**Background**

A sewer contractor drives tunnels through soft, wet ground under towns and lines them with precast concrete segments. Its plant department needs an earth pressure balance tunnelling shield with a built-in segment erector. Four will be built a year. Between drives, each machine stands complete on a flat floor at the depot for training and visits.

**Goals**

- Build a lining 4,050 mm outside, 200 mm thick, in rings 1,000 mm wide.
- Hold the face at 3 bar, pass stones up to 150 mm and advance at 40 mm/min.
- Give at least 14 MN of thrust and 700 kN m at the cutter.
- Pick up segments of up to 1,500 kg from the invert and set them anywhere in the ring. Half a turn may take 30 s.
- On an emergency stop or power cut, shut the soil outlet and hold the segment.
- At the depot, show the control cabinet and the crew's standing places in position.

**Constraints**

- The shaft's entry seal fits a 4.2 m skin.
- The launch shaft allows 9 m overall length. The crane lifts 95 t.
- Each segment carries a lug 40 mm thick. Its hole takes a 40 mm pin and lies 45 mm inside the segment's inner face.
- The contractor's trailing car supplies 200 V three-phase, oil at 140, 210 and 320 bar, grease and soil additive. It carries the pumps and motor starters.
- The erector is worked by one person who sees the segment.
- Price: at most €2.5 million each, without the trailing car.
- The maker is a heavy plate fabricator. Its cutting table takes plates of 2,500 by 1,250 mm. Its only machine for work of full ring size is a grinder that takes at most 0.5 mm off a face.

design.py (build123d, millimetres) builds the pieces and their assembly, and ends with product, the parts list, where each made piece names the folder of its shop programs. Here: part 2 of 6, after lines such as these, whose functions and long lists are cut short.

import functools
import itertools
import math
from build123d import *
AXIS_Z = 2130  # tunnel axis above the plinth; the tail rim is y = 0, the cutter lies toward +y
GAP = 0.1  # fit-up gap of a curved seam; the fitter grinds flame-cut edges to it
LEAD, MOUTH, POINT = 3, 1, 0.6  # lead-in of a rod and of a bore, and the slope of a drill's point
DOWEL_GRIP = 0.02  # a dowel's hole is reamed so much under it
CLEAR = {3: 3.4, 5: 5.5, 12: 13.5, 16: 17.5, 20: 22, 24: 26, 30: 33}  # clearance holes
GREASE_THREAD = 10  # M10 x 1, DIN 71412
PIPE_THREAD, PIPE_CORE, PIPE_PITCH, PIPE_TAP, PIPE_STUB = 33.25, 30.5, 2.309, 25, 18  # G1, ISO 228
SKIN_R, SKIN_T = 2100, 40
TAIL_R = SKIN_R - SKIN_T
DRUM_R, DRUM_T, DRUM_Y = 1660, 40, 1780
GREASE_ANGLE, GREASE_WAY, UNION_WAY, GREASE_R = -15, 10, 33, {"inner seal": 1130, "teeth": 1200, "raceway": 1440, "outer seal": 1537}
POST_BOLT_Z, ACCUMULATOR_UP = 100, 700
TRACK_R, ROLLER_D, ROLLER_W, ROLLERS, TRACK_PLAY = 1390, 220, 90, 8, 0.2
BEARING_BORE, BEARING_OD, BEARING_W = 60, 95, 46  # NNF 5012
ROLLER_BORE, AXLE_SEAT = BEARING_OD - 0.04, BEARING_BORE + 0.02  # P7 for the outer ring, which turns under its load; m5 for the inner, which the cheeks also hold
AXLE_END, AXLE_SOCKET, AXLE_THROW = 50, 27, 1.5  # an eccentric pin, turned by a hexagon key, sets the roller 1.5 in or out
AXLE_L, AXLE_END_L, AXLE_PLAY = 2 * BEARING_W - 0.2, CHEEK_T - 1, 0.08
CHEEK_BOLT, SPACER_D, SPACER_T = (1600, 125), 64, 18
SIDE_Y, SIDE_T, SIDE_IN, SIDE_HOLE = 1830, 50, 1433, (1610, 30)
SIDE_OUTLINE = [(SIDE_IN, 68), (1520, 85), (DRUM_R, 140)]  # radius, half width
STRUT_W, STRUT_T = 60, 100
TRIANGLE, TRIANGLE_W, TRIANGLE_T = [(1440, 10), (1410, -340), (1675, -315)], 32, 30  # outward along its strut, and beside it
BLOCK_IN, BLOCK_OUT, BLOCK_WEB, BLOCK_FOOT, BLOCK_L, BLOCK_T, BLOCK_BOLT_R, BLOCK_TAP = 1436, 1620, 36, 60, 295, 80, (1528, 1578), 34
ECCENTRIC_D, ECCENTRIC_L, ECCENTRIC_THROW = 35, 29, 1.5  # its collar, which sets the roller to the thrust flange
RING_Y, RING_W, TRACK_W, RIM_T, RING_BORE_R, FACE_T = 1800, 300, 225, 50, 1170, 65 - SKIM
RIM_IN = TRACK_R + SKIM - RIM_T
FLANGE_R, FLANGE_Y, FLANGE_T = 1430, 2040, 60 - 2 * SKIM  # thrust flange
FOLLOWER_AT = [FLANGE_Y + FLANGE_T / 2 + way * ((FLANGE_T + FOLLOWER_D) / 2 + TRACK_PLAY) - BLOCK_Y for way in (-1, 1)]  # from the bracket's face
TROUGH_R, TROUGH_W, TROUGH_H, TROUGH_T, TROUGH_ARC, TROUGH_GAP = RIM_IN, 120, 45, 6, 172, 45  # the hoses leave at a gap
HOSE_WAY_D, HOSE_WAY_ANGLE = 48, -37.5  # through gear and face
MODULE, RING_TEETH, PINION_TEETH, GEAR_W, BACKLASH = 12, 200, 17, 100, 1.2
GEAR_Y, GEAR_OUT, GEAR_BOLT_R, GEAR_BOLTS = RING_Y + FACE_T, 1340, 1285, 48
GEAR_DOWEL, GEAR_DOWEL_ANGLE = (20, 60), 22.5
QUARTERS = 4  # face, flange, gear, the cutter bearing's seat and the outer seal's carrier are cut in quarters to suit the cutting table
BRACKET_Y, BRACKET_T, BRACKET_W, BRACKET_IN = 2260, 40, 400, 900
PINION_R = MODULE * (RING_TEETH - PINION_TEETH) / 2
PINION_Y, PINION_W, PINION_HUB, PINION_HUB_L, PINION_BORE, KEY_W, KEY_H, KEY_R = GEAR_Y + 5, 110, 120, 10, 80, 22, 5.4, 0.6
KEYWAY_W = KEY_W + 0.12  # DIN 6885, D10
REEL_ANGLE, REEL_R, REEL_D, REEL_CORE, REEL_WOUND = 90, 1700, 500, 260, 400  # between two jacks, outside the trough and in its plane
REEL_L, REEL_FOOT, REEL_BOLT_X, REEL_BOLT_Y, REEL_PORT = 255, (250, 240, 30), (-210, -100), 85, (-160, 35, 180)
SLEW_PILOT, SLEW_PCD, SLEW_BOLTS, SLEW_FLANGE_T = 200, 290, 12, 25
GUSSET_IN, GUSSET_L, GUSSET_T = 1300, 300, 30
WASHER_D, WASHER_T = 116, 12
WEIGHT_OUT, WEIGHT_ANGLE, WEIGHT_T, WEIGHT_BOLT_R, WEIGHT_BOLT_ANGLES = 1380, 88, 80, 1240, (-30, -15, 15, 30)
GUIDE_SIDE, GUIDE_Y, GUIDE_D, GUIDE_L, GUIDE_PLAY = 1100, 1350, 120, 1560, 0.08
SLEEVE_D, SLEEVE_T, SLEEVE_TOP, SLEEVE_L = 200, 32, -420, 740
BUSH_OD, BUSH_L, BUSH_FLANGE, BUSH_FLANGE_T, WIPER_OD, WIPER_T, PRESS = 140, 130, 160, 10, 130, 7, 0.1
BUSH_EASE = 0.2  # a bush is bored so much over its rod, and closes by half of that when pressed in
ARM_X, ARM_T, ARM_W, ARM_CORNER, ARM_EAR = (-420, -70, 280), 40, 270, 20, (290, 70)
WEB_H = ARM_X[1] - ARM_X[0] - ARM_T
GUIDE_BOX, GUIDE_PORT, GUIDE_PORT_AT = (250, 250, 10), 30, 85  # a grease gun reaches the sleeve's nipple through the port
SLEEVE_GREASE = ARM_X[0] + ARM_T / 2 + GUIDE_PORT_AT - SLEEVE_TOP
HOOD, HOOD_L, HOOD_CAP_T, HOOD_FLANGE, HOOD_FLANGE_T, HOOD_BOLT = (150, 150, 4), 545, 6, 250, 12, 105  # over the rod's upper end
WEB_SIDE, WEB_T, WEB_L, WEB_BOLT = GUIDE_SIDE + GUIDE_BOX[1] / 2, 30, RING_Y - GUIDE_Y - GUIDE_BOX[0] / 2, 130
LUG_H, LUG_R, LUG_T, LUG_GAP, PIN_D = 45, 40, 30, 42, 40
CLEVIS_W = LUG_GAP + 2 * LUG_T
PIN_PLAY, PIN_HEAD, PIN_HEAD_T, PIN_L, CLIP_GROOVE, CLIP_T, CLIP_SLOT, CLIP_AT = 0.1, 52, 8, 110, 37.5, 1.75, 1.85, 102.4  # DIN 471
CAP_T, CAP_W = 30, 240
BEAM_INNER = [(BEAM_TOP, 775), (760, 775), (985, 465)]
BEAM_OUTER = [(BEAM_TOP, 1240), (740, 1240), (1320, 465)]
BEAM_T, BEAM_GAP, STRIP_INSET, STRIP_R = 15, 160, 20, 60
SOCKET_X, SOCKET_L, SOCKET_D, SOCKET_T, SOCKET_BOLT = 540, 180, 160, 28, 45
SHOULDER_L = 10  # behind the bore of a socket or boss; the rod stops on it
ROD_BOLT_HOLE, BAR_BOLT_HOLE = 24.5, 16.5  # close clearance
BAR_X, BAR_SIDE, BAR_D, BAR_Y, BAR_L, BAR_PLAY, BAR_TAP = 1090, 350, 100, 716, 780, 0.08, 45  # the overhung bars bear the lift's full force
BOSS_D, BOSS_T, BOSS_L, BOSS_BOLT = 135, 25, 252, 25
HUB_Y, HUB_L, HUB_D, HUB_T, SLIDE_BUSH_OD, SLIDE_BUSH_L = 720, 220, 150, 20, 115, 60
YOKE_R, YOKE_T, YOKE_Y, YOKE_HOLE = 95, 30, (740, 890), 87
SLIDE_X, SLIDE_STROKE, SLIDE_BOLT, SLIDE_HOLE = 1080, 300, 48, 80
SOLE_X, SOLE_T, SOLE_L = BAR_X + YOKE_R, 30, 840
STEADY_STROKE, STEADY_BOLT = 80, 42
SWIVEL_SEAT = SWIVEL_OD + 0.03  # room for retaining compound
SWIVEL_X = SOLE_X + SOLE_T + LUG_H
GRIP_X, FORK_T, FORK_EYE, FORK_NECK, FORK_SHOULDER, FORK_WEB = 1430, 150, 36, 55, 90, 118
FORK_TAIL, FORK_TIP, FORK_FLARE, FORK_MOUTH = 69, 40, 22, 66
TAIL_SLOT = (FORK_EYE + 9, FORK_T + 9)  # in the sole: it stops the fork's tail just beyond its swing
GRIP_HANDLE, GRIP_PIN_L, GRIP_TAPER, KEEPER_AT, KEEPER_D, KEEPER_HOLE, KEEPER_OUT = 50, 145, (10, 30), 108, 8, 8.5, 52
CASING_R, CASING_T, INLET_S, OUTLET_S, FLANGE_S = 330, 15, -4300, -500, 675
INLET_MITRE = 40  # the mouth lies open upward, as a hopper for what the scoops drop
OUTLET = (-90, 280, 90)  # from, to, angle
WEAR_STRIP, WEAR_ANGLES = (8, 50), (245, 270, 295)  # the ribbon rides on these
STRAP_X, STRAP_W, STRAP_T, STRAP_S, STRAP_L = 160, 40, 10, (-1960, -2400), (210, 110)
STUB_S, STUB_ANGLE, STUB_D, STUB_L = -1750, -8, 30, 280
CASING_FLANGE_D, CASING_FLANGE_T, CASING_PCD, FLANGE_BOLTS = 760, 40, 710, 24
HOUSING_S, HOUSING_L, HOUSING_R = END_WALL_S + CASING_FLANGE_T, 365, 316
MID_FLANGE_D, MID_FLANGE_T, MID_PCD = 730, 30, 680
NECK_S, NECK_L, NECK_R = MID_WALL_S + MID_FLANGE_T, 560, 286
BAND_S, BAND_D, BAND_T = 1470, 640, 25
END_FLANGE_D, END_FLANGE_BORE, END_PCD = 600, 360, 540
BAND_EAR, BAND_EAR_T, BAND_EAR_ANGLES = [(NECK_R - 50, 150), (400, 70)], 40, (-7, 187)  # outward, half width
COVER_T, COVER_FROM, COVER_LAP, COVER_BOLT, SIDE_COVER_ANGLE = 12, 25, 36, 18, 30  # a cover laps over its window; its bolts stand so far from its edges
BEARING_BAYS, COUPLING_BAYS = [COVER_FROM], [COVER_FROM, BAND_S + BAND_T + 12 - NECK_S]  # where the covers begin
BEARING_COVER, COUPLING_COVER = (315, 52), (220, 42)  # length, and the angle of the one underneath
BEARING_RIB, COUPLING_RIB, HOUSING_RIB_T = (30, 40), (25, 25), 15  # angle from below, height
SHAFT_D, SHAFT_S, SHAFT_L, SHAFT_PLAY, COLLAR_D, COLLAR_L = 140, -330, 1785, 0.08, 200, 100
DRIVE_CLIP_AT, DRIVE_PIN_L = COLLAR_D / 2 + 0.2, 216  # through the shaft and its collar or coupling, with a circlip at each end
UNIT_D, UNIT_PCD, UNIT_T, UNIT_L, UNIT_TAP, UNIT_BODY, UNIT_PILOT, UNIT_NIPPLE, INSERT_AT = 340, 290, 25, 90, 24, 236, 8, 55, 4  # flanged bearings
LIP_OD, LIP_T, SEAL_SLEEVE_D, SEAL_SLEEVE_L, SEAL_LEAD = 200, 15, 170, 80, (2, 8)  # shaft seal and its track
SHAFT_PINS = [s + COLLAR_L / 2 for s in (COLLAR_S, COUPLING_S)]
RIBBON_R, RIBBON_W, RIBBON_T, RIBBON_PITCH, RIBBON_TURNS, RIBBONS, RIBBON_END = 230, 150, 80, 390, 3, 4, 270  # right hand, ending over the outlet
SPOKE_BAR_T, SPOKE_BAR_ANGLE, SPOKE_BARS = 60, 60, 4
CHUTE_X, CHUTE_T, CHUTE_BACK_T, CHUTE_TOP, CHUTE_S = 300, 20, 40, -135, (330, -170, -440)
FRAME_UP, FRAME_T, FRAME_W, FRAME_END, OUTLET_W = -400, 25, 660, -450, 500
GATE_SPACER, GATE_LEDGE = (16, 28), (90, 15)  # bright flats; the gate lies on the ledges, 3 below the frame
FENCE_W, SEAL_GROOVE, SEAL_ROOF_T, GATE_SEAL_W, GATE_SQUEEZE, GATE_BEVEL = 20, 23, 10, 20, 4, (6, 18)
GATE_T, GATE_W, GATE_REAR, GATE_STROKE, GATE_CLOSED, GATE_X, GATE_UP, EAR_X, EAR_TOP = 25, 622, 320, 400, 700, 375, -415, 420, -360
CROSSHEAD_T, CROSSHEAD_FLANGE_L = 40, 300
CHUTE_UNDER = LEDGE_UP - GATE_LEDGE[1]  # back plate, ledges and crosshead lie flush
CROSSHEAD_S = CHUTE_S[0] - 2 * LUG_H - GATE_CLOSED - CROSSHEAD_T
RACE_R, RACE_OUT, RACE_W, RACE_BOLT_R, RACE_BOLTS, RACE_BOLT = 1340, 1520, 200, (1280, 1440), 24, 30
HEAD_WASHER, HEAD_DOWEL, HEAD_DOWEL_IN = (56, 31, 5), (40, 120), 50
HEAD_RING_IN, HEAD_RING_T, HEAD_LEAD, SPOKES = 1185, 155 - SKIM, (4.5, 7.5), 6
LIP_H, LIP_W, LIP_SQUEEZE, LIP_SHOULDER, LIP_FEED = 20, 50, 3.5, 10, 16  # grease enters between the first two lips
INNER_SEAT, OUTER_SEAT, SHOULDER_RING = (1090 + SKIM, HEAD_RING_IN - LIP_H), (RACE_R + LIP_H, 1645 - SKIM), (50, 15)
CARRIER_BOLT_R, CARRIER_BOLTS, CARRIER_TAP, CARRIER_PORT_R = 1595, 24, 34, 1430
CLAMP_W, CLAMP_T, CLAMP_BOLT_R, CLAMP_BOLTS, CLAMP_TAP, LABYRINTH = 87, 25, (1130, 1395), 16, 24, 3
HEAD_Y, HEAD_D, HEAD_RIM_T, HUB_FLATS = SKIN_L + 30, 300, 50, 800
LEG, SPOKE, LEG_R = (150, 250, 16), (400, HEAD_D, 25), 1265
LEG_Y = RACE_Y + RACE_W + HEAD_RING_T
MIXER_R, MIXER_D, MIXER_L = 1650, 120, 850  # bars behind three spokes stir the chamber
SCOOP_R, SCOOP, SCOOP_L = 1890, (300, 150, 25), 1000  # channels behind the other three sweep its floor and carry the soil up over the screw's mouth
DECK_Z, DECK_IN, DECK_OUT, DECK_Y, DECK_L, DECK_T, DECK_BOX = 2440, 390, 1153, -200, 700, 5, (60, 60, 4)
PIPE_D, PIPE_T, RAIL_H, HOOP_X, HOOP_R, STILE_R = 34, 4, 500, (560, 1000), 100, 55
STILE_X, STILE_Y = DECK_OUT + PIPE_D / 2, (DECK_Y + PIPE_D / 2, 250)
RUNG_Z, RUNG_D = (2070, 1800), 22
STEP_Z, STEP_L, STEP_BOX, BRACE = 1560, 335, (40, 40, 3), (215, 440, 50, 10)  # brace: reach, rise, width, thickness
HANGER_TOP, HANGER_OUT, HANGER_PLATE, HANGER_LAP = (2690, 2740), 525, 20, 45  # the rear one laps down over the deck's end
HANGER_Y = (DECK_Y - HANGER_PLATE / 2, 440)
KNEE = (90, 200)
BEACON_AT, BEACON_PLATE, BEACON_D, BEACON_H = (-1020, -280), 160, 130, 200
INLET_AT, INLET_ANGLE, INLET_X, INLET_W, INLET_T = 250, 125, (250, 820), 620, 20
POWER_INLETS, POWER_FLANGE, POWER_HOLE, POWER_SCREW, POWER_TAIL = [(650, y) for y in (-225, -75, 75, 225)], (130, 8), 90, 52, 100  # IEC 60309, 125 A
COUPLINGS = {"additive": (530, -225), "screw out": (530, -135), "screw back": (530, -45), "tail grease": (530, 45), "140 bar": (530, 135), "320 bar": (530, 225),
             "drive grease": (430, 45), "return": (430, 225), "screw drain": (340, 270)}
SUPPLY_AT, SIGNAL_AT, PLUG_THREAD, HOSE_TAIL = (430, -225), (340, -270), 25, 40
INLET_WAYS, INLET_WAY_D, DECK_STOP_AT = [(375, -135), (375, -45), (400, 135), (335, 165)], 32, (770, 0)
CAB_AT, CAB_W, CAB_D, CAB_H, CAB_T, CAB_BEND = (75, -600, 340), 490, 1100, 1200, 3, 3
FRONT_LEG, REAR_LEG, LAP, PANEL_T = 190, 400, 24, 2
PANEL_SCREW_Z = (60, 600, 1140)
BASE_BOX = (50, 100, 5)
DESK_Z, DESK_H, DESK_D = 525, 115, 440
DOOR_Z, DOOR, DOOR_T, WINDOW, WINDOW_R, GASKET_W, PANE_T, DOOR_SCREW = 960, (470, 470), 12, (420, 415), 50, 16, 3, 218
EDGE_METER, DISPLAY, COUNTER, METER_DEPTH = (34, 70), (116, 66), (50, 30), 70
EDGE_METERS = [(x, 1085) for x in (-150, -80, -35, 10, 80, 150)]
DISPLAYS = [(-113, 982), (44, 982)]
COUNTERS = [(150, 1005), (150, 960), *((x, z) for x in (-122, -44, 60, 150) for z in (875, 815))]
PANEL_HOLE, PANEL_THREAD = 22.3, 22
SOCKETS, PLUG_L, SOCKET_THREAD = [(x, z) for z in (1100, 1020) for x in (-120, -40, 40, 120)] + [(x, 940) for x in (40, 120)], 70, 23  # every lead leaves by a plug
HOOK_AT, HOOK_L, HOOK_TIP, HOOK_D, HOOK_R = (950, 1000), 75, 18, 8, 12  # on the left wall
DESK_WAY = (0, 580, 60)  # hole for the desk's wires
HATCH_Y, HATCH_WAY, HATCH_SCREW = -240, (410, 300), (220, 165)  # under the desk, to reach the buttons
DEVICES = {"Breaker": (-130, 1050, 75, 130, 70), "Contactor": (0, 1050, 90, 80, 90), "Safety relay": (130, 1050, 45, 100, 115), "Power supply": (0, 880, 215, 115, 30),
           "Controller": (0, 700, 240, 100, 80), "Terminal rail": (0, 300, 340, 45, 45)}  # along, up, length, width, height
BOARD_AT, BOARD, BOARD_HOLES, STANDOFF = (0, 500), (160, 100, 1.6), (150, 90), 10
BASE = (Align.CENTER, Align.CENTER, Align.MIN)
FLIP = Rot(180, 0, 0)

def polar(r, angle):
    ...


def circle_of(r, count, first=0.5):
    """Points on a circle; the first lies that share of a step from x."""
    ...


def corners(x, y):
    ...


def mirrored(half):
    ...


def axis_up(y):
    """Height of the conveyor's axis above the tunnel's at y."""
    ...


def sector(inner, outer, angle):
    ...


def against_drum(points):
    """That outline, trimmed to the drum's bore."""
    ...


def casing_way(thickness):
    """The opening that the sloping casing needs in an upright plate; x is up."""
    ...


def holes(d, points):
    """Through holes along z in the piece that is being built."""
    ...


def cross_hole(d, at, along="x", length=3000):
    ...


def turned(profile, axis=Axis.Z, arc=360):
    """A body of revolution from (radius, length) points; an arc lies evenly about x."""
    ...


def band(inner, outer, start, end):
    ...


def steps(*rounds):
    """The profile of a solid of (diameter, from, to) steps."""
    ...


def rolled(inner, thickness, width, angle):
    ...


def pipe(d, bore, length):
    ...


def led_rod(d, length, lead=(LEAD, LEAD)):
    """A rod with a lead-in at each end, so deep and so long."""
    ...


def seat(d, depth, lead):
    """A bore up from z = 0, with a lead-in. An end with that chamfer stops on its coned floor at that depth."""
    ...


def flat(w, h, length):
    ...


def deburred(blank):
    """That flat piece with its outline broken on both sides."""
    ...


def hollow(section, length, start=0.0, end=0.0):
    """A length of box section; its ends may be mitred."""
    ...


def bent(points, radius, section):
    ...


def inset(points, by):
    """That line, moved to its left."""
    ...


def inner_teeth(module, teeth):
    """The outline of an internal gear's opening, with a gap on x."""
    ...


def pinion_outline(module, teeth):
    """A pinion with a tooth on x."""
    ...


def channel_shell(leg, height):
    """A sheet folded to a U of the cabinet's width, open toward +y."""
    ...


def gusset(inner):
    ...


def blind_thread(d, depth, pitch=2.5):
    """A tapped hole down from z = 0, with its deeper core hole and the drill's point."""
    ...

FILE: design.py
def make_cheek_spacer():
    return pipe(SPACER_D, SPACER_D - 2 * SPACER_T, 2 * BEARING_W)


def make_roller():
    with BuildPart() as roller:
        add(pipe(ROLLER_D, ROLLER_BORE, ROLLER_W))
        chamfer(roller.edges().filter_by(GeomType.CIRCLE), 1)
    return roller.part


def make_roller_pin():
    with BuildPart() as pin:
        Cylinder(AXLE_SEAT / 2, AXLE_L, align=BASE)
        with Locations((0, AXLE_THROW, -AXLE_END_L)):
            Cylinder((AXLE_END - AXLE_PLAY) / 2, AXLE_L + 2 * AXLE_END_L, align=BASE)
        rims = pin.edges().filter_by(GeomType.CIRCLE)
        chamfer(rims.group_by(Axis.Z)[0] + rims.group_by(Axis.Z)[-1] + rims.group_by(SortBy.RADIUS)[-1], 1)
        with BuildSketch(), Locations((0, AXLE_THROW)):
            RegularPolygon(AXLE_SOCKET / 2, 6, major_radius=False)
        extrude(amount=2 * AXLE_L, both=True, mode=Mode.SUBTRACT)
    return pin.part


def side_stay(half, thickness):
    """It stands in from the drum, and is tapped from the front for a follower block."""
    with BuildPart() as stay:
        extrude(against_drum(mirrored(half)), amount=thickness)
        with Locations(*[(r, 0, thickness) for r in BLOCK_BOLT_R]):
            add(blind_thread(20, BLOCK_TAP), mode=Mode.SUBTRACT)
    return stay.part


def make_side_bracket():
    with BuildPart() as bracket:
        add(side_stay(SIDE_OUTLINE, SIDE_T))
        holes(SIDE_HOLE[1], [(SIDE_HOLE[0], 0)])
    return bracket.part


def make_side_strut():
    return side_stay([(SIDE_IN, STRUT_W / 2), (TAIL_R, STRUT_W / 2)], STRUT_T)


def make_strut_brace():
    with BuildPart() as triangle:
        with BuildSketch() as window:
            Polygon(*TRIANGLE, align=None)
            offset(amount=-TRIANGLE_W)
            fillet(window.vertices(), 8)
        extrude(against_drum(TRIANGLE), amount=TRIANGLE_T / 2, both=True)
        extrude(window.sketch, amount=TRIANGLE_T, both=True, mode=Mode.SUBTRACT)
        split(bisect_by=Plane.XZ.offset(STRUT_W / 2))
    return triangle.part


def make_follower_block():
    """x outward from the axis, y forward from its bracket. Its web spans the thrust flange, with a follower on each side."""
    web = BLOCK_IN + BLOCK_WEB
    with BuildPart() as block:
        with BuildSketch() as outline:
            Polygon((BLOCK_IN, 0), (BLOCK_OUT, 0), (BLOCK_OUT, BLOCK_FOOT), (web, BLOCK_FOOT), (web, BLOCK_L), (BLOCK_IN, BLOCK_L), align=None)
            fillet(outline.vertices().sort_by_distance((web, BLOCK_FOOT))[0], 15)
        extrude(amount=BLOCK_T / 2, both=True)
        for y in FOLLOWER_AT:
            cross_hole(ECCENTRIC_D, (web, y, 0))
        for r in BLOCK_BOLT_R:
            cross_hole(CLEAR[20], (r, 0, 0), "y")
    return block.part


# ---- Ring
QUARTER_BOLTS = [polar(GEAR_BOLT_R, 360 / GEAR_BOLTS * (k + 0.5) - 45) for k in range(GEAR_BOLTS // QUARTERS)]
WEIGHT_BOLTS = [polar(WEIGHT_BOLT_R, a) for a in WEIGHT_BOLT_ANGLES]
SLEW_HOLES = circle_of(SLEW_PCD / 2, SLEW_BOLTS)
BRACKET_HOLES = [(x, y) for x, y in SLEW_HOLES if x > 0 or abs(y) > SLEW_PILOT / 2 + 20]  # those beside the slot
REEL_HOLES = [(x, way * REEL_BOLT_Y) for x in REEL_BOLT_X for way in (-1, 1)]
QUARTER_DOWELS = [polar(GEAR_BOLT_R, way * GEAR_DOWEL_ANGLE) for way in (-1, 1)]


def make_ring_rim():
    with BuildPart() as rim:
        add(rolled(RIM_IN, RIM_T, RING_W, 180))
        add(turned(band(TRACK_R, FLANGE_R, 0, TRACK_W)), mode=Mode.SUBTRACT)
    return rim.part


def make_thrust_flange():
    return rolled(RIM_IN + RIM_T + GAP, FLANGE_R - RIM_IN - RIM_T - GAP, FLANGE_T, 360 / QUARTERS)


def make_hose_trough():
    with BuildPart() as trough:
        add(turned(band(TROUGH_R, TROUGH_R + TROUGH_H, 0, TROUGH_W), arc=TROUGH_ARC))
        add(turned(band(TROUGH_R + TROUGH_T, TROUGH_R + 2 * TROUGH_H, TROUGH_T, TROUGH_W - TROUGH_T)), mode=Mode.SUBTRACT)
    return trough.part


def make_ring_face():
    with BuildPart() as plate:
        extrude(sector(RING_BORE_R, RIM_IN - GAP, 360 / QUARTERS), amount=FACE_T)
        holes(20, QUARTER_BOLTS)
        holes(GEAR_DOWEL[0] - DOWEL_GRIP, QUARTER_DOWELS)
        holes(HOSE_WAY_D, [polar(GEAR_BOLT_R, HOSE_WAY_ANGLE)])
    return plate.part


def make_ring_crown():
    with BuildPart() as plate:
        add(make_ring_face())
        holes(24, WEIGHT_BOLTS)
    return plate.part


def make_gear_blank():
    with BuildPart() as blank:
        extrude(sector(MODULE * (RING_TEETH / 2 - 1) - 4, GEAR_OUT, 360 / QUARTERS), amount=GEAR_W)
        holes(GEAR_DOWEL[0], QUARTER_DOWELS)
        holes(CLEAR[20], QUARTER_BOLTS)
        holes(HOSE_WAY_D, [polar(GEAR_BOLT_R, HOSE_WAY_ANGLE)])
    return blank.part


def make_gear_segment():
    with BuildPart() as segment:
        add(make_gear_blank())
        with BuildSketch():
            Polygon(*inner_teeth(MODULE, RING_TEETH), align=None)
        extrude(amount=GEAR_W, mode=Mode.SUBTRACT)
    return segment.part


def make_pinion():
    r, hub, start, end = PINION_BORE / 2, PINION_HUB / 2, -PINION_HUB_L, PINION_W + PINION_HUB_L
    with BuildPart() as pinion:
        extrude(pinion_outline(MODULE, PINION_TEETH), amount=PINION_W)
        add(turned([(0, start), (hub, start), (hub, -2), (hub + 2, 0), (hub + 2, PINION_W), (hub, PINION_W + 2), (hub, end), (0, end)]))
        add(turned([(0, start), (r + 1, start), (r, start + 1), (r, end - 1), (r + 1, end), (0, end)]), mode=Mode.SUBTRACT)
        with BuildSketch(Plane.XY.offset(start)):
            RectangleRounded(r + KEY_H, KEYWAY_W, KEY_R, align=(Align.MIN, Align.CENTER))
        extrude(amount=end - start, mode=Mode.SUBTRACT)
    return pinion.part


def make_end_washer():
    return pipe(WASHER_D, CLEAR[20], WASHER_T)


def make_drive_bracket():
    """The slot lets the drive slide in its bolt holes to set the backlash, and come out through the ring's bore."""
    with BuildPart() as bracket:
        with BuildSketch():
            add(against_drum(mirrored([(BRACKET_IN, BRACKET_W / 2), (TAIL_R, BRACKET_W / 2)])))
            with Locations((PINION_R / 2, 0)):
                SlotCenterToCenter(PINION_R, SLEW_PILOT + 3, mode=Mode.SUBTRACT)
        extrude(amount=BRACKET_T)
        holes(16, [(PINION_R + x, y) for x, y in BRACKET_HOLES])
    return bracket.part


def make_bracket_gusset():
    return gusset(GUSSET_IN)


def make_reel_bracket():
    with BuildPart() as bracket:
        extrude(against_drum(mirrored([(REEL_R - REEL_FOOT[0], REEL_FOOT[1] / 2), (DRUM_R, BRACKET_W / 2)])), amount=BRACKET_T)
        holes(CLEAR[16], [(REEL_R + x, y) for x, y in REEL_HOLES])
    return bracket.part


def make_counterweight():
    with BuildPart() as weight:
        extrude(sector(RING_BORE_R, WEIGHT_OUT, WEIGHT_ANGLE), amount=WEIGHT_T)
        holes(CLEAR[24], WEIGHT_BOLTS)
    return weight.part


# ---- Lift
def greased(d, wall, length, bush, depth, at):
    """A tube with a seat for a bush in each end, and a nipple's hole into the room between them."""
    with BuildPart() as sleeve:
        add(pipe(d, d - 2 * wall, length))
        with Locations(Location(), Pos(0, 0, length) * FLIP):
            add(seat(bush, depth, MOUTH), mode=Mode.SUBTRACT)
        cross_hole(GREASE_THREAD, (d / 2, 0, at), "x", d)
    return sleeve.part


def make_guide_sleeve():
    return greased(SLEEVE_D, SLEEVE_T, SLEEVE_L, BUSH_OD, BUSH_L, SLEEVE_GREASE)


def sleeve_arm(eared):
    """x outward from the guide, y forward to the ring's face. The ear carries the lift cylinder."""
    reach, half, (ear, tip) = RING_Y - GUIDE_Y, ARM_W / 2, ARM_EAR
    with BuildPart() as arm:
        with BuildSketch() as outline:
            Polygon((-half, -half), (half, -half), (half, reach), (0, reach), *([(-ear, tip), (-ear, -tip)] if eared else [(-half, half)]), align=None)
            fillet(outline.vertices().group_by(Axis.Y)[0], ARM_CORNER)
        extrude(amount=ARM_T / 2, both=True)
        holes(SLEEVE_D + 2 * GAP, [(0, 0)])
    return arm.part


def make_sleeve_arm():
    return sleeve_arm(False)


HOOD_BOLTS = corners(HOOD_BOLT, HOOD_BOLT)


def make_cylinder_arm():
    with BuildPart() as arm:
        add(sleeve_arm(True))
        holes(12, HOOD_BOLTS)
    return arm.part


def make_guide_housing():
    with BuildPart() as box:
        add(hollow(GUIDE_BOX, WEB_H))
        cross_hole(GUIDE_PORT, (GUIDE_BOX[0] / 2, 0, GUIDE_PORT_AT), "x", GUIDE_BOX[0])
    return box.part


def make_rod_hood():
    return hollow(HOOD, HOOD_L)


def make_hood_cap():
    with BuildPart() as cap:
        with BuildSketch():
            RectangleRounded(*HOOD[:2], 1.5 * HOOD[2])
        extrude(amount=HOOD_CAP_T)
    return cap.part


def make_hood_flange():
    with BuildPart() as plate:
        with BuildSketch():
            RectangleRounded(HOOD_FLANGE, HOOD_FLANGE, ARM_CORNER)
        extrude(amount=HOOD_FLANGE_T)
        holes(WIPER_OD, [(0, 0)])
        holes(CLEAR[12], HOOD_BOLTS)
    return plate.part


def make_arm_web():
    return flat(WEB_H, WEB_L, WEB_T)


def make_valve_web():
    with BuildPart() as web:
        add(make_arm_web())
        holes(12, [(-WEB_BOLT, 0), (WEB_BOLT, 0)])
    return web.part


GUIDE_BUSH_OUTSIDE = [((BUSH_OD + PRESS) / 2 - 1, -BUSH_L + BUSH_FLANGE_T), ((BUSH_OD + PRESS) / 2, -BUSH_L + BUSH_FLANGE_T + 3), ((BUSH_OD + PRESS) / 2, 0),
                      (BUSH_FLANGE / 2, 0), (BUSH_FLANGE / 2, BUSH_FLANGE_T)]
GUIDE_BORE, BAR_BORE = GUIDE_D + BUSH_EASE, BAR_D + BUSH_EASE
GUIDE_BUSH_INSIDE = [(WIPER_OD / 2 + 0.5, BUSH_FLANGE_T), (WIPER_OD / 2, BUSH_FLANGE_T - 0.5), (WIPER_OD / 2, BUSH_FLANGE_T - WIPER_T), (GUIDE_BORE / 2 + 1, BUSH_FLANGE_T - WIPER_T),
                     (GUIDE_BORE / 2, BUSH_FLANGE_T - WIPER_T - 1), (GUIDE_BORE / 2, -BUSH_L + BUSH_FLANGE_T + 1), (GUIDE_BORE / 2 + 1, -BUSH_L + BUSH_FLANGE_T)]


def make_guide_bush():
    return turned(GUIDE_BUSH_OUTSIDE + GUIDE_BUSH_INSIDE)


def make_guide_rod():
    with BuildPart() as rod:
        add(led_rod(GUIDE_D - GUIDE_PLAY, GUIDE_L))
        cross_hole(ROD_BOLT_HOLE, (0, 0, GUIDE_L - SOCKET_L + SOCKET_BOLT))
    return rod.part


def make_rod_socket():
    with BuildPart() as socket:
        add(pipe(SOCKET_D, SOCKET_D - 2 * SOCKET_T, SOCKET_L + SHOULDER_L))
        add(seat(GUIDE_D, SOCKET_L, LEAD), mode=Mode.SUBTRACT)
        cross_hole(ROD_BOLT_HOLE, (0, 0, SOCKET_BOLT))
    return socket.part


def make_beam_plate():
    with BuildPart() as plate:
        with BuildSketch():
            Polygon(*mirrored(BEAM_INNER[::-1] + BEAM_OUTER), align=None)
        extrude(amount=BEAM_T, dir=(0, 0, 1))
        holes(BOSS_D + 2 * GAP, [(BAR_X, -BAR_SIDE), (BAR_X, BAR_SIDE)])
        holes(SLIDE_HOLE, [(SLIDE_X, 0)])
        holes(12, [(SLIDE_X + x, y) for x, y in corners(SLIDE_BOLT, SLIDE_BOLT)])
    return plate.part


INNER_STRIP, OUTER_STRIP = inset(mirrored(BEAM_INNER), STRIP_INSET), inset(mirrored(BEAM_OUTER), -STRIP_INSET)


def make_inner_strip():
    return bent(INNER_STRIP, STRIP_R, Rectangle(BEAM_GAP, BEAM_T))


def make_outer_strip():
    return bent(OUTER_STRIP, STRIP_R, Rectangle(BEAM_GAP, BEAM_T))


def make_beam_cap():
    with BuildPart() as cap:
        with BuildSketch():
            Polygon(*mirrored([(BEAM_INNER[0][1] - GUIDE_SIDE - 10, CAP_W / 2), (BEAM_OUTER[0][1] - GUIDE_SIDE + 10, CAP_W / 2)]), align=None)
        extrude(amount=CAP_T / 2, both=True)
        holes(SOCKET_D + 2 * GAP, [(0, 0)])
    return cap.part


def make_cylinder_lug():
    with BuildPart() as lug:
        with BuildSketch():
            Circle(LUG_R)
            Rectangle(LUG_H, 2 * LUG_R, align=(Align.MIN, Align.CENTER))
        extrude(amount=LUG_T)
        holes(PIN_D, [(0, 0)])
    return lug.part


def make_clevis_pin():
    with BuildPart() as pin:
        add(turned(steps((PIN_D - PIN_PLAY, -PIN_L, 0), (PIN_HEAD, 0, PIN_HEAD_T))))
        chamfer(pin.edges().filter_by(GeomType.CIRCLE).sort_by(Axis.Z)[0], 1)
        add(turned(band(CLIP_GROOVE / 2, PIN_D, -CLIP_AT - CLIP_SLOT, -CLIP_AT)), mode=Mode.SUBTRACT)
    return pin.part


# ---- Slide and gripper
SOLE_HOLES = [(way * BAR_SIDE + x, y) for way in (-1, 1) for x, y in corners(STEADY_BOLT, STEADY_BOLT)]


def make_bar_boss():
    with BuildPart() as boss:
        add(pipe(BOSS_D, BOSS_D - 2 * BOSS_T, BOSS_L + SHOULDER_L))
        add(seat(BAR_D, BOSS_L, LEAD), mode=Mode.SUBTRACT)
        cross_hole(BAR_BOLT_HOLE, (0, 0, BOSS_L - BOSS_BOLT))
    return boss.part


def make_slide_bar():
    with BuildPart() as bar:
        add(led_rod(BAR_D - BAR_PLAY, BAR_L))
        cross_hole(BAR_BOLT_HOLE, (0, 0, BAR_L - BOSS_BOLT))
        with Locations(FLIP):
            add(blind_thread(20, BAR_TAP), mode=Mode.SUBTRACT)
    return bar.part


def make_slide_hub():
    return greased(HUB_D, HUB_T, HUB_L, SLIDE_BUSH_OD, SLIDE_BUSH_L, HUB_L / 2)


def make_slide_bush():
    with BuildPart() as bush:
        add(pipe(SLIDE_BUSH_OD + PRESS, BAR_BORE, SLIDE_BUSH_L))
        chamfer(bush.edges().filter_by(GeomType.CIRCLE), 1)
    return bush.part


def make_rear_yoke():
    with BuildPart() as yoke:
        with BuildSketch():
            SlotCenterToCenter(2 * BAR_SIDE, 2 * YOKE_R, rotation=90)
        extrude(amount=YOKE_T)
        holes(HUB_D + 2 * GAP, [(0, -BAR_SIDE), (0, BAR_SIDE)])
    return yoke.part


def make_front_yoke():
    with BuildPart() as yoke:
        add(make_rear_yoke())
        holes(YOKE_HOLE, [(SLIDE_X - BAR_X, 0)])
    return yoke.part


def make_carriage_sole():
    with BuildPart() as sole:
        with BuildSketch():
            RectangleRounded(SOLE_L, HUB_L, 20)
            RectangleRounded(*TAIL_SLOT, 3, mode=Mode.SUBTRACT)
        extrude(amount=SOLE_T)
        holes(12, SOLE_HOLES)
    return sole.part


def make_grip_fork():
    """From the centre of its eye: the tail stands in the sole's slot, the cheeks take the lug that is screwed into a segment."""
    pin = GRIP_X - SWIVEL_X
    with BuildPart() as fork:
        with BuildSketch() as outline:
            Polygon(*mirrored([(-FORK_TAIL, FORK_EYE / 2), (FORK_NECK, FORK_EYE / 2), (FORK_SHOULDER, CLEVIS_W / 2), (pin + FORK_TIP, CLEVIS_W / 2),
                               (pin + FORK_TIP, FORK_MOUTH / 2), (pin + FORK_FLARE, LUG_GAP / 2), (FORK_WEB, LUG_GAP / 2)]), align=None)
            fillet([v for v in outline.vertices() if round(v.X) in (FORK_NECK, FORK_WEB)], 12)
        extrude(amount=FORK_T / 2, both=True)
        cross_hole(SWIVEL_SEAT, (0, 0, 0), "y")
        cross_hole(PIN_D, (pin, 0, 0), "y")
    return fork.part


def make_grip_pin():
    r, (depth, length) = PIN_D / 2 - PIN_PLAY, GRIP_TAPER
    with BuildPart() as pin:
        add(turned([(0, -GRIP_PIN_L), (r - depth, -GRIP_PIN_L), (r, length - GRIP_PIN_L), (r, 0), (PIN_HEAD / 2, 0), (PIN_HEAD / 2, GRIP_HANDLE), (0, GRIP_HANDLE)]))
        cross_hole(KEEPER_HOLE, (0, 0, -KEEPER_AT))
    return pin.part


# ---- Conveyor
def flange(d, bore, thickness, pcd, hole):
    with BuildPart() as ring:
        add(pipe(d, bore, thickness))
        holes(hole, circle_of(pcd / 2, FLANGE_BOLTS))
    return ring.part


def make_front_casing():
    with BuildPart() as casing:
        with Locations((0, 0, -CASING_R)):
            add(pipe(2 * CASING_R, 2 * (CASING_R - CASING_T), OUTLET_S - INLET_S + CASING_R))
        split(bisect_by=Plane.XY.rotated((INLET_MITRE, 0, 0)))
    return casing.part


WEAR_R = math.sqrt((CASING_R - CASING_T - GAP) ** 2 - (WEAR_STRIP[1] / 2) ** 2) - WEAR_STRIP[0] / 2


def make_wear_strip():
    return flat(*WEAR_STRIP, OUTLET_S - INLET_S)


def casing_strap(length):
    root = math.sqrt(CASING_R**2 - STRAP_X**2)
    with BuildPart() as strap:
        with BuildSketch():
            with Locations((STRAP_X, 0)):
                Rectangle(STRAP_W, root + length, align=(Align.CENTER, Align.MAX))
            Circle(CASING_R, mode=Mode.SUBTRACT)
        extrude(amount=STRAP_T / 2, both=True)
    return strap.part


def make_long_strap():
    return casing_strap(STRAP_L[0])


def make_short_strap():
    return casing_strap(STRAP_L[1])


def make_casing_stub():
    return pipe(STUB_D, 0, STUB_L)


def make_outlet_casing():
    with BuildPart() as casing:
        add(pipe(2 * CASING_R, 2 * (CASING_R - CASING_T), FLANGE_S - OUTLET_S))
        with BuildSketch(Plane.XY.offset(OUTLET[0] - OUTLET_S)):
            add(sector(CASING_R / 2, 2 * CASING_R, OUTLET[2]), rotation=270)
        extrude(amount=OUTLET[1] - OUTLET[0], mode=Mode.SUBTRACT)
    return casing.part


def make_casing_flange():
    return flange(CASING_FLANGE_D, 2 * (CASING_R - CASING_T), CASING_FLANGE_T, CASING_PCD, 20)


def make_end_wall():
    with BuildPart() as wall:
        add(flange(CASING_FLANGE_D, LIP_OD, CASING_FLANGE_T, CASING_PCD, CLEAR[20]))
        with Locations(*[(x, y, CASING_FLANGE_T) for x, y in circle_of(UNIT_PCD / 2, 4)]):
            add(blind_thread(20, UNIT_TAP), mode=Mode.SUBTRACT)
    return wall.part


def cover_bolts(r, length, angle):
    """Where a cover's four bolts stand on a shell of that radius, their z pointing outward."""
    turn = angle / 2 - math.degrees(COVER_BOLT / r)
    return [Rot(0, 0, way * turn) * Pos(r, 0, z) * Rot(0, 90, 0) for way in (-1, 1) for z in (COVER_BOLT, length - COVER_BOLT)]


def covers_of(bays, length, angle):
    """A housing's covers as (direction, start, length, angle): those underneath, then those at the sides."""
    return [(270, z, length, angle) for z in bays] + [(side, z, length, SIDE_COVER_ANGLE) for z in bays for side in (0, 180)]


def windows_of(r, covers):
    """The openings under them, as (direction, angle, from, to)."""
    return [(side, angle - 2 * math.degrees(COVER_LAP / r), z + COVER_LAP, z + length - COVER_LAP) for side, z, length, angle in covers]


BEARING_COVERS, COUPLING_COVERS = covers_of(BEARING_BAYS, *BEARING_COVER), covers_of(COUPLING_BAYS, *COUPLING_COVER)


def housing(r, length, covers):
    with BuildPart() as shell:
        add(pipe(2 * r, 2 * (r - CASING_T), length))
        for side, angle, start, end in windows_of(r, covers):
            with BuildSketch(Plane.XY.offset(start)):
                add(sector(r / 2, 2 * r, angle), rotation=side)
            extrude(amount=end - start, mode=Mode.SUBTRACT)
        with Locations(*[Rot(0, 0, side) * Pos(0, 0, z) * at for side, z, *size in covers for at in cover_bolts(r, *size)]):
            Cylinder(6, 3 * CASING_T, mode=Mode.SUBTRACT)
    return shell.part


def cover(r, length, angle):
    with BuildPart() as plate:
        add(rolled(r + GAP, COVER_T, length, angle))
        with Locations(*cover_bolts(r, length, angle)):
            Cylinder(CLEAR[12] / 2, 4 * COVER_T, mode=Mode.SUBTRACT)
    return plate.part


def make_bearing_housing():
    return housing(HOUSING_R, HOUSING_L, BEARING_COVERS)


def make_coupling_housing():
    return housing(NECK_R, NECK_L, COUPLING_COVERS)


def make_bearing_cover():
    return cover(HOUSING_R, *BEARING_COVER)


def make_bearing_side_cover():
    return cover(HOUSING_R, BEARING_COVER[0], SIDE_COVER_ANGLE)


def make_coupling_cover():
    return cover(NECK_R, *COUPLING_COVER)


def make_coupling_side_cover():
    return cover(NECK_R, COUPLING_COVER[0], SIDE_COVER_ANGLE)


def make_bearing_rib():
    return flat(BEARING_RIB[1], HOUSING_RIB_T, HOUSING_L)


def make_long_neck_rib():
    return flat(COUPLING_RIB[1], HOUSING_RIB_T, BAND_S - NECK_S)


def make_short_neck_rib():
    return flat(COUPLING_RIB[1], HOUSING_RIB_T, NECK_S + NECK_L - BAND_S - BAND_T)


def band_ear():
    with BuildSketch() as face:
        Polygon(*mirrored(BAND_EAR)[::-1], align=None)
        fillet(face.vertices().group_by(Axis.X)[-1], 50)
        Circle(NECK_R + GAP, mode=Mode.SUBTRACT)
    return face.sketch


def make_band_ear():
    with BuildPart() as ear:
        extrude(band_ear(), amount=BAND_EAR_T)
    return ear.part

def make_housing_flange():
    return flange(MID_FLANGE_D, 2 * (HOUSING_R - CASING_T), MID_FLANGE_T, MID_PCD, 20)


def make_middle_wall():
    with BuildPart() as wall:
        add(flange(MID_FLANGE_D, LIP_OD, MID_FLANGE_T, MID_PCD, CLEAR[20]))
        holes(20, circle_of(UNIT_PCD / 2, 4))
    return wall.part


def make_housing_band():
    with BuildPart() as ring:
        with BuildSketch():
            Circle(BAND_D / 2)
            for angle in BAND_EAR_ANGLES:
                add(band_ear(), rotation=angle)
        extrude(amount=BAND_T)
        holes(2 * (NECK_R + GAP), [(0, 0)])
    return ring.part


def make_reducer_flange():
    return flange(END_FLANGE_D, END_FLANGE_BORE, MID_FLANGE_T, END_PCD, 16)


def make_screw_shaft():
    with BuildPart() as shaft:
        add(led_rod(SHAFT_D, SHAFT_L))
        for s in SHAFT_PINS:
            cross_hole(PIN_D, (0, 0, s - SHAFT_S))
    return shaft.part


def make_seal_sleeve():
    """The seal's track, and the shoulder that brings the ground's push to the first bearing."""
    with BuildPart() as sleeve:
        add(led_rod(SEAL_SLEEVE_D, SEAL_SLEEVE_L, SEAL_LEAD))
        holes(SHAFT_D + SHAFT_PLAY, [(0, 0)])
    return sleeve.part


def make_thrust_collar():
    """It brings the ribbon's pull to the first bearing."""
    with BuildPart() as collar:
        add(led_rod(COLLAR_D, COLLAR_L, (MOUTH, MOUTH)))
        holes(SHAFT_D + SHAFT_PLAY, [(0, 0)])
        cross_hole(PIN_D, (0, 0, COLLAR_L / 2))
    return collar.part


def make_drive_pin():
    with BuildPart() as pin:
        Cylinder((PIN_D - PIN_PLAY) / 2, DRIVE_PIN_L)
        chamfer(pin.edges().filter_by(GeomType.CIRCLE), 1)
        for start in (DRIVE_CLIP_AT, -DRIVE_CLIP_AT - CLIP_SLOT):
            add(turned(band(CLIP_GROOVE / 2, PIN_D, start, start + CLIP_SLOT)), mode=Mode.SUBTRACT)
    return pin.part


def make_ribbon():
    with BuildPart() as ribbon:
        with BuildLine() as path:
            Helix(RIBBON_PITCH, RIBBON_PITCH * RIBBON_TURNS, RIBBON_R)
        with BuildSketch(Plane.XZ), Locations((RIBBON_R, 0)):
            Rectangle(RIBBON_W, RIBBON_T)
        sweep(path=path.line, is_frenet=True)
    return ribbon.part


def make_ribbon_spoke():
    return rolled(SHAFT_D / 2 + GAP, RIBBON_R - RIBBON_W / 2 - SHAFT_D / 2 - 2 * GAP, SPOKE_BAR_T, SPOKE_BAR_ANGLE)


def chute_plate(half, thickness):
    with BuildPart() as plate:
        with BuildSketch():
            Polygon(*half, *[(-x, y) for x, y in reversed(half)], align=None)
            Circle(CASING_R + GAP, mode=Mode.SUBTRACT)
        extrude(amount=thickness, dir=(0, 0, 1))
    return plate.part


def make_chute_end():
    return chute_plate([(CHUTE_X + CHUTE_T, FRAME_UP), (CHUTE_X + CHUTE_T, CHUTE_TOP)], CHUTE_T)


def make_chute_back():
    return chute_plate([(EAR_X, CHUTE_UNDER), (EAR_X, EAR_TOP), (CHUTE_X + CHUTE_T, CHUTE_TOP)], CHUTE_BACK_T)


CHUTE_H, CHUTE_L = -math.sqrt((CASING_R + GAP) ** 2 - CHUTE_X**2) - FRAME_UP, CHUTE_S[0] - CHUTE_S[1] - CHUTE_T


def make_chute_side():
    return flat(CHUTE_L, CHUTE_H, CHUTE_T)


def outlet(wider):
    """The outlet in plan, so much wider all round."""
    with BuildSketch() as face, Locations((0, (OUTLET[0] + OUTLET[1]) / 2)):
        RectangleRounded(OUTLET_W + 2 * wider, OUTLET[1] - OUTLET[0] + 2 * wider, 30 + wider)
    return face.sketch


def outlet_plate(w, start, end, wider, thickness):
    with BuildPart() as plate:
        with BuildSketch():
            with Locations((0, (start + end) / 2)):
                Rectangle(w, end - start)
            add(outlet(wider), mode=Mode.SUBTRACT)
        extrude(amount=thickness)
    return plate.part


def outlet_rim(inner, outer, thickness):
    with BuildPart() as rim:
        extrude(outlet(outer), amount=thickness)
        extrude(outlet(inner), amount=thickness, mode=Mode.SUBTRACT)
    return rim.part


def make_gate_frame():
    """Frame, roof and fence make the groove for the gate's seal."""
    return outlet_plate(FRAME_W, FRAME_END, CHUTE_S[0], SEAL_GROOVE, FRAME_T)


def make_groove_roof():
    return outlet_plate(2 * CHUTE_X - 10, CHUTE_S[1] + CHUTE_T + 5, CHUTE_S[0] - 5, -FENCE_W, SEAL_ROOF_T)


def make_groove_fence():
    return outlet_rim(-FENCE_W, 0, FRAME_T)


def make_gate_spacer():
    return flat(*GATE_SPACER, CHUTE_S[0] - FRAME_END)


def make_gate_guide():
    return flat(*GATE_LEDGE, CHUTE_S[0] - FRAME_END)


def make_gate():
    """Its leading edge is bevelled, to cut the soil and to run in under the seal."""
    edge, (depth, length) = (GATE_REAR - CROSSHEAD_S - CROSSHEAD_T) / 2, GATE_BEVEL
    with BuildPart() as plate:
        Box(GATE_W, 2 * edge, GATE_T, align=BASE)
        with BuildSketch(Plane.YZ):
            Polygon((edge - length, 0), (edge, 0), (edge, depth), align=None)
        extrude(amount=GATE_W, both=True, mode=Mode.SUBTRACT)
    return plate.part


def make_gate_crosshead():
    return flat(2 * EAR_X, EAR_TOP - CHUTE_UNDER, CROSSHEAD_T)


def make_crosshead_flange():
    """It stiffens the crosshead against the cylinders' push."""
    return flat(FRAME_W, CROSSHEAD_FLANGE_L, GATE_LEDGE[1])


# ---- Cutter head
SPOKE_L = math.sqrt((SKIN_R - HEAD_RIM_T - GAP) ** 2 - (SPOKE[0] / 2) ** 2) - HUB_FLATS / 2
HEAD_DOWELS = circle_of(RACE_BOLT_R[0], SPOKES, 0.25)


def make_head_ring():
    """The lip seals run on both of its edges, and climb their lead-ins."""
    depth, length = HEAD_LEAD
    with BuildPart() as ring:
        add(turned([(HEAD_RING_IN + depth, 0), (RACE_R - depth, 0), (RACE_R, length), (RACE_R, HEAD_RING_T), (HEAD_RING_IN, HEAD_RING_T), (HEAD_RING_IN, length)], arc=360 / SPOKES))
        holes(CLEAR[RACE_BOLT], circle_of(RACE_BOLT_R[0], RACE_BOLTS))
        holes(HEAD_DOWEL[0], HEAD_DOWELS[:1])
    return ring.part


def seal_carrier(radii, bolt_r, seat_r, port_r, arc=180, fed=True):
    """Part of a ring that a lip seal sits on, with its clamp's threads and, if fed, a grease drilling from the port in its back to the seat."""
    outward = math.copysign(1, seat_r - port_r)
    port = [Location((port_r, 0, 0), (180, 0, 90))] if fed else []
    with BuildPart() as ring:
        add(turned(band(*radii, 0, LIP_W), arc=arc))
        with Locations(*port, *[Pos(x, y, LIP_W) for x, y in circle_of(bolt_r, CLAMP_BOLTS) if x > 0]):
            add(blind_thread(16, CLAMP_TAP, 2), mode=Mode.SUBTRACT)
        if fed:
            cross_hole(GREASE_WAY, ((seat_r + outward + port_r) / 2, 0, LIP_FEED), "x", abs(seat_r - port_r) + 1)
    return ring.part


def make_inner_carrier():
    return seal_carrier(INNER_SEAT, CLAMP_BOLT_R[0], INNER_SEAT[1], GREASE_R["inner seal"])


def outer_carrier(fed):
    """A quarter of it. It is bolted, so that the bearing behind it can come out."""
    with BuildPart() as ring:
        add(seal_carrier(OUTER_SEAT, CLAMP_BOLT_R[1], OUTER_SEAT[0], CARRIER_PORT_R, 360 / QUARTERS, fed))
        holes(CLEAR[20], circle_of(CARRIER_BOLT_R, CARRIER_BOLTS))
    return ring.part


def make_outer_carrier():
    return outer_carrier(True)


def make_plain_carrier():
    return outer_carrier(False)


def make_carrier_shoulder():
    return rolled(OUTER_SEAT[0] - LIP_SHOULDER, *SHOULDER_RING, 360 / QUARTERS)


def clamp_ring(inner, bolt_r):
    """A quarter of it; it holds a seal against its shoulder, and leaves a narrow gap full of grease in front of the lips."""
    with BuildPart() as ring:
        extrude(sector(inner, inner + CLAMP_W, 360 / QUARTERS), amount=CLAMP_T)
        holes(CLEAR[16], circle_of(bolt_r, CLAMP_BOLTS))
    return ring.part


def make_inner_clamp():
    return clamp_ring(HEAD_RING_IN - LABYRINTH - CLAMP_W, CLAMP_BOLT_R[0])


def make_outer_clamp():
    return clamp_ring(RACE_R + LABYRINTH, CLAMP_BOLT_R[1])


def make_mixing_bar():
    return pipe(MIXER_D, 0, MIXER_L)


def make_scoop():
    w, h, wall = SCOOP
    with BuildPart() as channel:
        with BuildSketch():
            Rectangle(w, h, align=(Align.CENTER, Align.MIN))
            with Locations((0, wall)):
                Rectangle(w - 2 * wall, h, align=(Align.CENTER, Align.MIN), mode=Mode.SUBTRACT)
        extrude(amount=SCOOP_L)
    return channel.part


def make_head_leg():
    return hollow(LEG, HEAD_Y - LEG_Y)


def make_head_spoke():
    return hollow(SPOKE, SPOKE_L)


def make_head_hub():
    with BuildPart() as hub:
        with BuildSketch():
            RegularPolygon(HUB_FLATS / 2, SPOKES, major_radius=False, rotation=30)
        extrude(amount=HEAD_D / 2)
    return hub.part


def make_head_rim():
    return rolled(SKIN_R - HEAD_RIM_T, HEAD_RIM_T, HEAD_D, 360 / SPOKES)


# ---- Decks
DECK_W = DECK_OUT - DECK_IN
HOOP = [(HOOP_X[0], DECK_Z), (HOOP_X[0], DECK_Z + RAIL_H), (HOOP_X[1], DECK_Z + RAIL_H), (HOOP_X[1], DECK_Z)]
STILE = [(STILE_X - 2 * STILE_R, DECK_Z), (STILE_X - 2 * STILE_R, DECK_Z + RAIL_H), (STILE_X, DECK_Z + RAIL_H), (STILE_X, STEP_Z - STEP_BOX[1] - DECK_T)]
RAIL = Circle(PIPE_D / 2) - Circle(PIPE_D / 2 - PIPE_T)
LADDER_W = STILE_Y[1] - STILE_Y[0]


def deck_plate_blank():
    with BuildPart() as plate:
        Box(DECK_W, DECK_L, DECK_T, align=BASE)
    return plate.part


def make_deck_plate():
    return deburred(deck_plate_blank())


def make_deck_stringer():
    return hollow(DECK_BOX, DECK_L)


def make_deck_bearer():
    return hollow(DECK_BOX, DECK_W - 2 * DECK_BOX[0])


def deck_hanger(y, top, lap=0):
    inner = CHUTE_X + CHUTE_T
    with BuildPart() as plate:
        with BuildSketch():
            Polygon((inner, DECK_Z - lap), (HANGER_OUT, DECK_Z - lap), (HANGER_OUT, DECK_Z + 40), (CASING_R + 20, top), (inner, top), align=None)
            with Locations((0, AXIS_Z + axis_up(y))):
                add(casing_way(HANGER_PLATE), rotation=90, mode=Mode.SUBTRACT)
        extrude(amount=HANGER_PLATE / 2, both=True)
    return plate.part


def make_rear_hanger():
    return deck_hanger(HANGER_Y[0], HANGER_TOP[0], HANGER_LAP)


def make_front_hanger():
    return deck_hanger(HANGER_Y[1], HANGER_TOP[1])


def make_rail_hoop():
    return bent(HOOP, HOOP_R, RAIL)


def make_rail_post():
    return pipe(PIPE_D, PIPE_D - 2 * PIPE_T, RAIL_H - PIPE_D / 2)


def make_ladder_stile():
    return bent(STILE, STILE_R, RAIL)


def make_ladder_rung():
    return pipe(RUNG_D, 0, LADDER_W - PIPE_D)


def make_ladder_knee():
    with BuildPart() as knee:
        with BuildSketch():
            Polygon((0, 0), (-KNEE[0], 0), (-KNEE[0], -15), (-25, -KNEE[1]), (0, -KNEE[1]), align=None)
        extrude(amount=BRACE[3] / 2, both=True)
    return knee.part


def make_step_arm():
    return hollow(STEP_BOX, STEP_L)


def step_plate_blank():
    return flat(STEP_L, LADDER_W + STEP_BOX[0], DECK_T)


def make_step_plate():
    return deburred(step_plate_blank())


def make_step_brace():
    reach, rise, w, t = BRACE
    with BuildPart() as brace:
        with BuildSketch():
            Polygon((reach - w, 0), (reach, 0), (0, rise), (0, rise * (1 - w / reach)), align=None)
        extrude(amount=t / 2, both=True)
    return brace.part


def make_beacon_plate():
    with BuildPart() as plate:
        Box(BEACON_PLATE, BEACON_PLATE, DECK_T, align=BASE)
        holes(PANEL_HOLE, [(0, 0)])
    return plate.part


POWER_SCREWS = [(x + u, y + v) for x, y in POWER_INLETS for u, v in corners(POWER_SCREW, POWER_SCREW)]


def inlet_plate_blank():
    with BuildPart() as plate:
        with BuildSketch():
            with Locations((sum(INLET_X) / 2, 0)):
                RectangleRounded(INLET_X[1] - INLET_X[0], INLET_W, 30)
            Circle(CASING_R + GAP, mode=Mode.SUBTRACT)
        extrude(amount=INLET_T)
        holes(POWER_HOLE, POWER_INLETS)
        holes(5, POWER_SCREWS)
        holes(PIPE_THREAD, COUPLINGS.values())
        holes(PLUG_THREAD, [SUPPLY_AT, SIGNAL_AT])
        holes(INLET_WAY_D, INLET_WAYS)
        holes(12, [(DECK_STOP_AT[0], way * POST_BOLT_Z) for way in (-1, 1)])
    return plate.part


def make_inlet_plate():
    return deburred(inlet_plate_blank())


# ---- Cabinet
PANEL_Y = (FRONT_LEG - LAP, CAB_D - REAR_LEG + LAP)
PANEL_W, PANEL_H = PANEL_Y[1] - PANEL_Y[0], CAB_H + 2 * CAB_T
PANEL_SCREWS = [(way * (PANEL_W - LAP) / 2, z - CAB_H / 2) for way in (-1, 1) for z in PANEL_SCREW_Z]
DOOR_SCREWS = corners(DOOR_SCREW, DOOR_SCREW)
HATCH_SCREWS = corners(*HATCH_SCREW)
METERS = [(EDGE_METER, EDGE_METERS), (DISPLAY, DISPLAYS), (COUNTER, COUNTERS)]
DEVICE_SCREWS = [(u + way * (length / 2 + 10), v) for u, v, length, _, _ in DEVICES.values() for way in (-1, 1)]
BOARD_POSTS = [(u * BOARD_HOLES[0] / 2, v * BOARD_HOLES[1] / 2) for u in (-1, 0, 1) for v in (-1, 1)]
BOARD_SCREWS = [(BOARD_AT[0] + u, BOARD_AT[1] + v) for u, v in BOARD_POSTS]
BASE_Z = CAB_AT[2] - CAB_T - BASE_BOX[1]


def cabinet_shell(leg):
    with BuildPart() as shell:
        add(channel_shell(leg, CAB_H))
        for z in PANEL_SCREW_Z:
            cross_hole(CLEAR[5], (0, leg - LAP / 2, z))
    return shell.part


def make_front_shell():
    with BuildPart() as shell:
        add(cabinet_shell(FRONT_LEG))
        with BuildSketch(Plane.XZ):
            for size, places in METERS:
                with Locations(*places):
                    Rectangle(size[0] + 0.6, size[1] + 0.6)
            with Locations(*[(x, DOOR_Z + z) for x, z in DOOR_SCREWS]):
                Circle(CLEAR[5] / 2)
            with Locations(DESK_WAY[:2]):
                Circle(DESK_WAY[2] / 2)
        extrude(amount=-CAB_T, mode=Mode.SUBTRACT)
    return shell.part


def make_rear_shell():
    with BuildPart() as shell:
        add(cabinet_shell(REAR_LEG))
        for x, z in SOCKETS:
            cross_hole(PANEL_HOLE, (x, 0, z), "y")
    return shell.part


def side_panel_blank():
    with BuildPart() as panel:
        with BuildSketch():
            RectangleRounded(PANEL_W, PANEL_H, 5)
        extrude(amount=PANEL_T)
        holes(CLEAR[5], PANEL_SCREWS)
    return panel.part


def make_side_panel():
    return deburred(side_panel_blank())


HOOK = [(0, 0), (HOOK_L, 0), (HOOK_L, HOOK_TIP)]


def make_pendant_hook():
    return bent(HOOK, HOOK_R, Circle(HOOK_D / 2))


def cabinet_lid_blank():
    with BuildPart() as lid:
        with BuildSketch():
            RectangleRounded(CAB_W, CAB_D, CAB_BEND + CAB_T)
        extrude(amount=CAB_T)
    return lid.part


def make_cabinet_lid():
    return deburred(cabinet_lid_blank())


def make_desk_shell():
    return channel_shell(DESK_D, DESK_H)


def desk_plate():
    with BuildPart() as plate:
        with BuildSketch() as plan:
            Rectangle(CAB_W, DESK_D, align=(Align.CENTER, Align.MAX))
            fillet(plan.vertices().group_by(Axis.Y)[0], CAB_BEND + CAB_T)
        extrude(amount=CAB_T)
    return plate.part


def desk_floor_blank():
    with BuildPart() as floor:
        add(desk_plate())
        with BuildSketch(), Locations((0, HATCH_Y)):
            RectangleRounded(*HATCH_WAY, 20)
        extrude(amount=CAB_T, mode=Mode.SUBTRACT)
        holes(CLEAR[5], [(x, HATCH_Y + y) for x, y in HATCH_SCREWS])
    return floor.part


def make_desk_floor():
    return deburred(desk_floor_blank())
